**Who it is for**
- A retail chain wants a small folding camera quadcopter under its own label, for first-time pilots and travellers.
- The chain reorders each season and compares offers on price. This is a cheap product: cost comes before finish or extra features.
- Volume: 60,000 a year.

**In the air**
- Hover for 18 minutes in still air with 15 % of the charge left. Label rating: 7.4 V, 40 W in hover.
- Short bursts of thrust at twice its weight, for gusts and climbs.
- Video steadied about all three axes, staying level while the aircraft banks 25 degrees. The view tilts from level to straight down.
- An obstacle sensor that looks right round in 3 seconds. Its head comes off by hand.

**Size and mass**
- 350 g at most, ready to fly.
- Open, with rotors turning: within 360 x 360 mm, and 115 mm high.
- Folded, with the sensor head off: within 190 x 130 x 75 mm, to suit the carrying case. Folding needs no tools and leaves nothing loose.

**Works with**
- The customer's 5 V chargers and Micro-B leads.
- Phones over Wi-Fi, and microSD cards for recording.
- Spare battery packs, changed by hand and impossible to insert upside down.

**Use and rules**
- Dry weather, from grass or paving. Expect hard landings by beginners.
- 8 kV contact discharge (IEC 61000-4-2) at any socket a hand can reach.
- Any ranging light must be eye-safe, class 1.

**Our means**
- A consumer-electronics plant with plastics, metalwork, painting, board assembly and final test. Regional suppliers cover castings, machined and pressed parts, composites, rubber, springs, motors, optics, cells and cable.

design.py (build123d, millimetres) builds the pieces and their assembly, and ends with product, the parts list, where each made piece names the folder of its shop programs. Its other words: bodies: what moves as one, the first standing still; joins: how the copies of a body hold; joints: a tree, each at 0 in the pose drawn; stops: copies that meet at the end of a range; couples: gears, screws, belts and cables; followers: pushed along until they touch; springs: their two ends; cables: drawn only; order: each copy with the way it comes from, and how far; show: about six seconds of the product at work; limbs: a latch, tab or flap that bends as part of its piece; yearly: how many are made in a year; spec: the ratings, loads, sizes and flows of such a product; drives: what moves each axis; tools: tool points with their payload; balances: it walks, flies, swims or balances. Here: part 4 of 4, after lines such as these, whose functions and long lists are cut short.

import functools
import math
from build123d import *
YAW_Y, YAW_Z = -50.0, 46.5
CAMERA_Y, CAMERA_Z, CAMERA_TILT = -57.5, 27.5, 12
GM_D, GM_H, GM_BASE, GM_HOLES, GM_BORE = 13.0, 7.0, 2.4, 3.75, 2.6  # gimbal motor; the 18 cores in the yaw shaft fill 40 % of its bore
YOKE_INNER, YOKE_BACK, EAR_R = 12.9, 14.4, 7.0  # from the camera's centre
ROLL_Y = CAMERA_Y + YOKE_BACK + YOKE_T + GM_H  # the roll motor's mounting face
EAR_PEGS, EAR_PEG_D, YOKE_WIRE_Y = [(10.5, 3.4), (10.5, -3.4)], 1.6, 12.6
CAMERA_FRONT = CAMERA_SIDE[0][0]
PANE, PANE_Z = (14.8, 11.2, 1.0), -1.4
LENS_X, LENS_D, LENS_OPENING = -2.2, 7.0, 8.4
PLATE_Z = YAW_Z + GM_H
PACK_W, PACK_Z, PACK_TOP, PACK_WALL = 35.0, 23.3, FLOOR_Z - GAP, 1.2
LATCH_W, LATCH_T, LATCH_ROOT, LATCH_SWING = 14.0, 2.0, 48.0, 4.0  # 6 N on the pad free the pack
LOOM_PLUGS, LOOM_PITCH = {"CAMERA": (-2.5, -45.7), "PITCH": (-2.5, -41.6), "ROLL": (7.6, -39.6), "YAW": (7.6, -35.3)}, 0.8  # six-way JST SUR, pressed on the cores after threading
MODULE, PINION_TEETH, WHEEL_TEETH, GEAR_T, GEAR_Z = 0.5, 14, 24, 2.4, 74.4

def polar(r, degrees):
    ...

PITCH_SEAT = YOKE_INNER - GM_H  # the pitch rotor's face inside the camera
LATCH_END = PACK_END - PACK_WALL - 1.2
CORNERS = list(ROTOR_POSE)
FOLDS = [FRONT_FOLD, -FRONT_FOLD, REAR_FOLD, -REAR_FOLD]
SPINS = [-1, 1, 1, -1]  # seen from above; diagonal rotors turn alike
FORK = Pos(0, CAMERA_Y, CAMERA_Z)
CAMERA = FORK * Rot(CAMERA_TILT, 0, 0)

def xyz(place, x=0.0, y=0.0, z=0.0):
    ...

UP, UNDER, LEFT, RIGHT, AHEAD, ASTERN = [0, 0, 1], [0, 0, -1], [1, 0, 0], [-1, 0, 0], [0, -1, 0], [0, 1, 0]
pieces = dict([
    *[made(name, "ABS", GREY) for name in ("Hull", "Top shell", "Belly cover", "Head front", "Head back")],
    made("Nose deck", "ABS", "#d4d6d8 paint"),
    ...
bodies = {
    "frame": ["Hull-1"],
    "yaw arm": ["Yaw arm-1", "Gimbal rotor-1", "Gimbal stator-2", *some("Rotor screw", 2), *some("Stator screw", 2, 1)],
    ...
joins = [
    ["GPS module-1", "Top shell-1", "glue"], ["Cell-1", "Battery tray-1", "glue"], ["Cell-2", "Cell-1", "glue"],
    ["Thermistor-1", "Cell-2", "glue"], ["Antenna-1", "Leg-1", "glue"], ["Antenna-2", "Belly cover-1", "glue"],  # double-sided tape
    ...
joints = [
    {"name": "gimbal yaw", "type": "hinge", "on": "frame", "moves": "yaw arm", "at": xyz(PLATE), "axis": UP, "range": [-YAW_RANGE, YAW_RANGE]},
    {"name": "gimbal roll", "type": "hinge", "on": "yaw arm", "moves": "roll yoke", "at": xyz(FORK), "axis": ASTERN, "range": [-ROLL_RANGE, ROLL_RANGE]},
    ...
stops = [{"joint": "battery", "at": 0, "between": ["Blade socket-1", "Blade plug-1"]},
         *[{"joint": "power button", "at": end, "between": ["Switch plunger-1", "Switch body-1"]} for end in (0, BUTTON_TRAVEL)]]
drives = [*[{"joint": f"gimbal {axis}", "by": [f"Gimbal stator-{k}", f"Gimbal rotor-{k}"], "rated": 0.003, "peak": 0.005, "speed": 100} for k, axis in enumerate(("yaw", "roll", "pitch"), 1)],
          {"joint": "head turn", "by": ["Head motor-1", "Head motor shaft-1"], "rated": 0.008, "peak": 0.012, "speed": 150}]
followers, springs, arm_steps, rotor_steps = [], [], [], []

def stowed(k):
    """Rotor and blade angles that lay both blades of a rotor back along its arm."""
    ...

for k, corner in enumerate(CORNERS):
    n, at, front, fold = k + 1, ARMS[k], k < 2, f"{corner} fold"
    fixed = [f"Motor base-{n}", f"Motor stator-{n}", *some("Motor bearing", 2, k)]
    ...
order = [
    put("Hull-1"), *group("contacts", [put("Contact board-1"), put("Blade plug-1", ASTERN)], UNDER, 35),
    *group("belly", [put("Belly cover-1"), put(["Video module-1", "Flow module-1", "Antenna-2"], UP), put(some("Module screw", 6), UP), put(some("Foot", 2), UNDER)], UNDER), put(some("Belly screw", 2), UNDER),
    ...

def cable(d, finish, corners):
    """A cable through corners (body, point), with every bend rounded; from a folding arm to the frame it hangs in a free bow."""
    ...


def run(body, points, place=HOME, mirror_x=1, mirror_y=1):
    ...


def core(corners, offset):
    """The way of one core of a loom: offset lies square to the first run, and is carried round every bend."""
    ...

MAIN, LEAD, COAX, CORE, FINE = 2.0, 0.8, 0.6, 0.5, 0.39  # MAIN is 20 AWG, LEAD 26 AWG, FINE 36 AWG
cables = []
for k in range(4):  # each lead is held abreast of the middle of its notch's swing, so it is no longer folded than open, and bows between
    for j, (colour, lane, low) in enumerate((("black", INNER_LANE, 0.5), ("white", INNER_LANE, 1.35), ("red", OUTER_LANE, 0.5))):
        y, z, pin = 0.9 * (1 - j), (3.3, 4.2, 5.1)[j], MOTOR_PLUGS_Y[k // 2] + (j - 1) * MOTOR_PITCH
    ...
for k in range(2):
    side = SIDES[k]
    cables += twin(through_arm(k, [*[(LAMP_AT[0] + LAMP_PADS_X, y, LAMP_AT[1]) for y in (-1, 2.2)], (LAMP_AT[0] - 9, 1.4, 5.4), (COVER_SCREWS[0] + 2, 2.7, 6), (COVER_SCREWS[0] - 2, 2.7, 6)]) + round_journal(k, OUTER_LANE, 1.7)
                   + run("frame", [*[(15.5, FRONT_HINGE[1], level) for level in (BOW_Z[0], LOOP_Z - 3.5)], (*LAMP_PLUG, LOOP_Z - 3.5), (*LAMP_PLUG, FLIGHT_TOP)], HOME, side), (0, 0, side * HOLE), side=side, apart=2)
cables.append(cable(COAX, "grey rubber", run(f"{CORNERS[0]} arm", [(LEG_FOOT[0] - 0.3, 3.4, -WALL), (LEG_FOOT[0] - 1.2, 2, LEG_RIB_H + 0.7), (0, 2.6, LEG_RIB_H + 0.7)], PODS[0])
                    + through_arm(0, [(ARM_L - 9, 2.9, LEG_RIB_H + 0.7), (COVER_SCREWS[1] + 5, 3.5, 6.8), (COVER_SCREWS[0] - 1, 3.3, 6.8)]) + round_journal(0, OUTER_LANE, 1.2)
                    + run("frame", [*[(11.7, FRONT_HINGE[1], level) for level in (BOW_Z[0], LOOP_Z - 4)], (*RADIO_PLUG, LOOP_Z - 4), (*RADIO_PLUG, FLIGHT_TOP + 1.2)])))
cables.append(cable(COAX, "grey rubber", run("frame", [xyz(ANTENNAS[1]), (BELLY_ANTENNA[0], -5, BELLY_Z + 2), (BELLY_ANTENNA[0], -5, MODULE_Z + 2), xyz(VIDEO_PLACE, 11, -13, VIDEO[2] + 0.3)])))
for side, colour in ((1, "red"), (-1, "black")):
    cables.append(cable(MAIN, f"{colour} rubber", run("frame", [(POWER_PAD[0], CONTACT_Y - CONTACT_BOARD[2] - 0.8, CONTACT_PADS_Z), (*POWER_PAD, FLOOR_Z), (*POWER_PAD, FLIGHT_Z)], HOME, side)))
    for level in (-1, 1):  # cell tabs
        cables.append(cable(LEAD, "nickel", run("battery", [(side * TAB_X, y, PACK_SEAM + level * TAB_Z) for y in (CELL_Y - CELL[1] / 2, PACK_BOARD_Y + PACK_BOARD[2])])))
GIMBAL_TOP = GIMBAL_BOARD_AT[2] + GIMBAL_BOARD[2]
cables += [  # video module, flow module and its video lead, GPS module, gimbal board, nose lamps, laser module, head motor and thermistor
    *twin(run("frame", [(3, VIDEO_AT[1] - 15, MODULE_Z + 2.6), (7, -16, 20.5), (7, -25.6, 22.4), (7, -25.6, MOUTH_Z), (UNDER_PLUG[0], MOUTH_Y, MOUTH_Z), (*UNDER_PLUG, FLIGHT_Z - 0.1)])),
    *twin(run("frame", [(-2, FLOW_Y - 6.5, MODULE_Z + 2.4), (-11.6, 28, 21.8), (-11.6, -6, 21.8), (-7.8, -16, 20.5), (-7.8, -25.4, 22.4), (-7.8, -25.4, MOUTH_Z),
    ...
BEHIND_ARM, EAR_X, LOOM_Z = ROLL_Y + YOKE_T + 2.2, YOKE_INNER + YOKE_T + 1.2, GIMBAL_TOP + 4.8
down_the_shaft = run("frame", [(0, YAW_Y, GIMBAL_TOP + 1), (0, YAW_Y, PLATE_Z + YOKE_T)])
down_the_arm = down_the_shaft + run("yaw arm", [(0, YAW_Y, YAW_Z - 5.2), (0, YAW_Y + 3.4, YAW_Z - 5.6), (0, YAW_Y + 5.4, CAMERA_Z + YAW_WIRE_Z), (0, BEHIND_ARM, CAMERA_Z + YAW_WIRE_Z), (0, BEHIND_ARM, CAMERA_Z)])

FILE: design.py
ON_FORK_Y, IN_EAR_Y, PAST_SCREW = YOKE_BACK - 0.7, YOKE_WIRE_Y + FINE, 3.6  # the looms lie on the fork, outside the camera's sweep, and pass beside the screw heads
round_the_fork = down_the_arm + run("roll yoke", [(0, YOKE_BACK + 4, 0), (0, ON_FORK_Y, 0), (2.2, ON_FORK_Y, PAST_SCREW), (7.6, ON_FORK_Y, PAST_SCREW), (YOKE_INNER - 1.2, IN_EAR_Y, 0), (EAR_X, IN_EAR_Y, 0),
                                                  (EAR_X, 6.7, -PAST_SCREW), (EAR_X, 0.5, -PAST_SCREW), (EAR_X, -0.9, 0)], FORK)
LOOMS = {"CAMERA": (0, round_the_fork + run("camera", [(PITCH_SEAT + 2, 0, 0), (LENS_X + 4, 0, 0)], CAMERA)), "PITCH": (-2, round_the_fork + run("roll yoke", [(YOKE_INNER, 0, 0)], FORK)),
         "ROLL": (2, down_the_arm + run("yaw arm", [(0, ROLL_Y, CAMERA_Z)])), "YAW": (0, down_the_shaft + run("frame", [(0, YAW_Y, PLATE_Z)]))}
for name, (row, way) in LOOMS.items():  # six cores each, two by three
    x, y = LOOM_PLUGS[name]
    for k in range(6):
        offset, pin = (FINE * (row + k // 3 - 0.5), FINE * (k % 3 - 1), 0), x + LOOM_PITCH * (k - 2.5)
        if name == "YAW":  # these end on the stator's base, beside the shaft
            offset = (*polar(GM_BORE / 2, 90 + 20 * (k - 2.5) + 180 * (k > 2)), 0)
        cables.append(cable(FINE, "black plastic", run("frame", [(pin, y, GIMBAL_TOP), (pin, y, LOOM_Z), (offset[0], YAW_Y + offset[1], LOOM_Z)]) + core(way, offset)))


def spin(turns, parked=False):
    """All rotors after so many turns; parked: stopped where their blades fold."""
    return {f"{corner} rotor": SPINS[k] * 360 * turns + (stowed(k)[f"{corner} rotor"] if parked else 0) for k, corner in enumerate(CORNERS)}


product = {
    "name": "Folding camera quadcopter",
    "yearly": 60000,
    "pieces": pieces, "bodies": bodies, "joins": joins, "joints": joints, "stops": stops, "followers": followers, "springs": springs, "drives": drives, "cables": cables, "order": order,
    "couples": [{"follows": "head pinion", "drive": "head turn", "ratio": -WHEEL_TEETH / PINION_TEETH, "between": ["Head pinion-1", "Head spindle-1"]}],
    "limbs": [{"name": "battery latch", "of": "Battery lid-1", "box": [[-LATCH_W / 2 - 0.4, LATCH_ROOT, PACK_TOP - LATCH_T - 0.3], [LATCH_W / 2 + 0.4, LATCH_END - 0.5, PACK_TOP + 3]],
               "at": [0, LATCH_ROOT, PACK_TOP - LATCH_T / 2], "axis": RIGHT, "range": [0, LATCH_SWING]}],
    "tools": [{"on": "Camera case-1", "at": xyz(CAMERA, LENS_X, CAMERA_FRONT, PANE_Z), "payload_kg": 0}],
    "balances": True,
    "show": [{"light": True, "seconds": 0.2},
             {"move": {**spin(3), "head turn": -120, "gimbal yaw": 18, "gimbal roll": -20, "gimbal pitch": -20}, "seconds": 1.2, "steady": True},
             {"move": {**spin(7), "head turn": 150, "gimbal yaw": -18, "gimbal roll": 20, "gimbal pitch": 75}, "seconds": 1.6, "steady": True},
             {"move": {**spin(10, parked=True), "head turn": 0, "gimbal yaw": 0, "gimbal roll": 0, "gimbal pitch": 0}, "seconds": 1.3, "steady": True},
             {"move": {joint: angle for k in range(4) for joint, angle in stowed(k).items() if "blade" in joint}, "seconds": 0.6},
             *[{"move": {f"{CORNERS[k]} fold": FOLDS[k] for k in arms}, "seconds": 0.9} for arms in ((2, 3), (0, 1))]],
    "spec": {"size": [320, 320, 113], "grams": 300, "volts": 7.4, "watts": 40, "run_hours": 0.3},
}
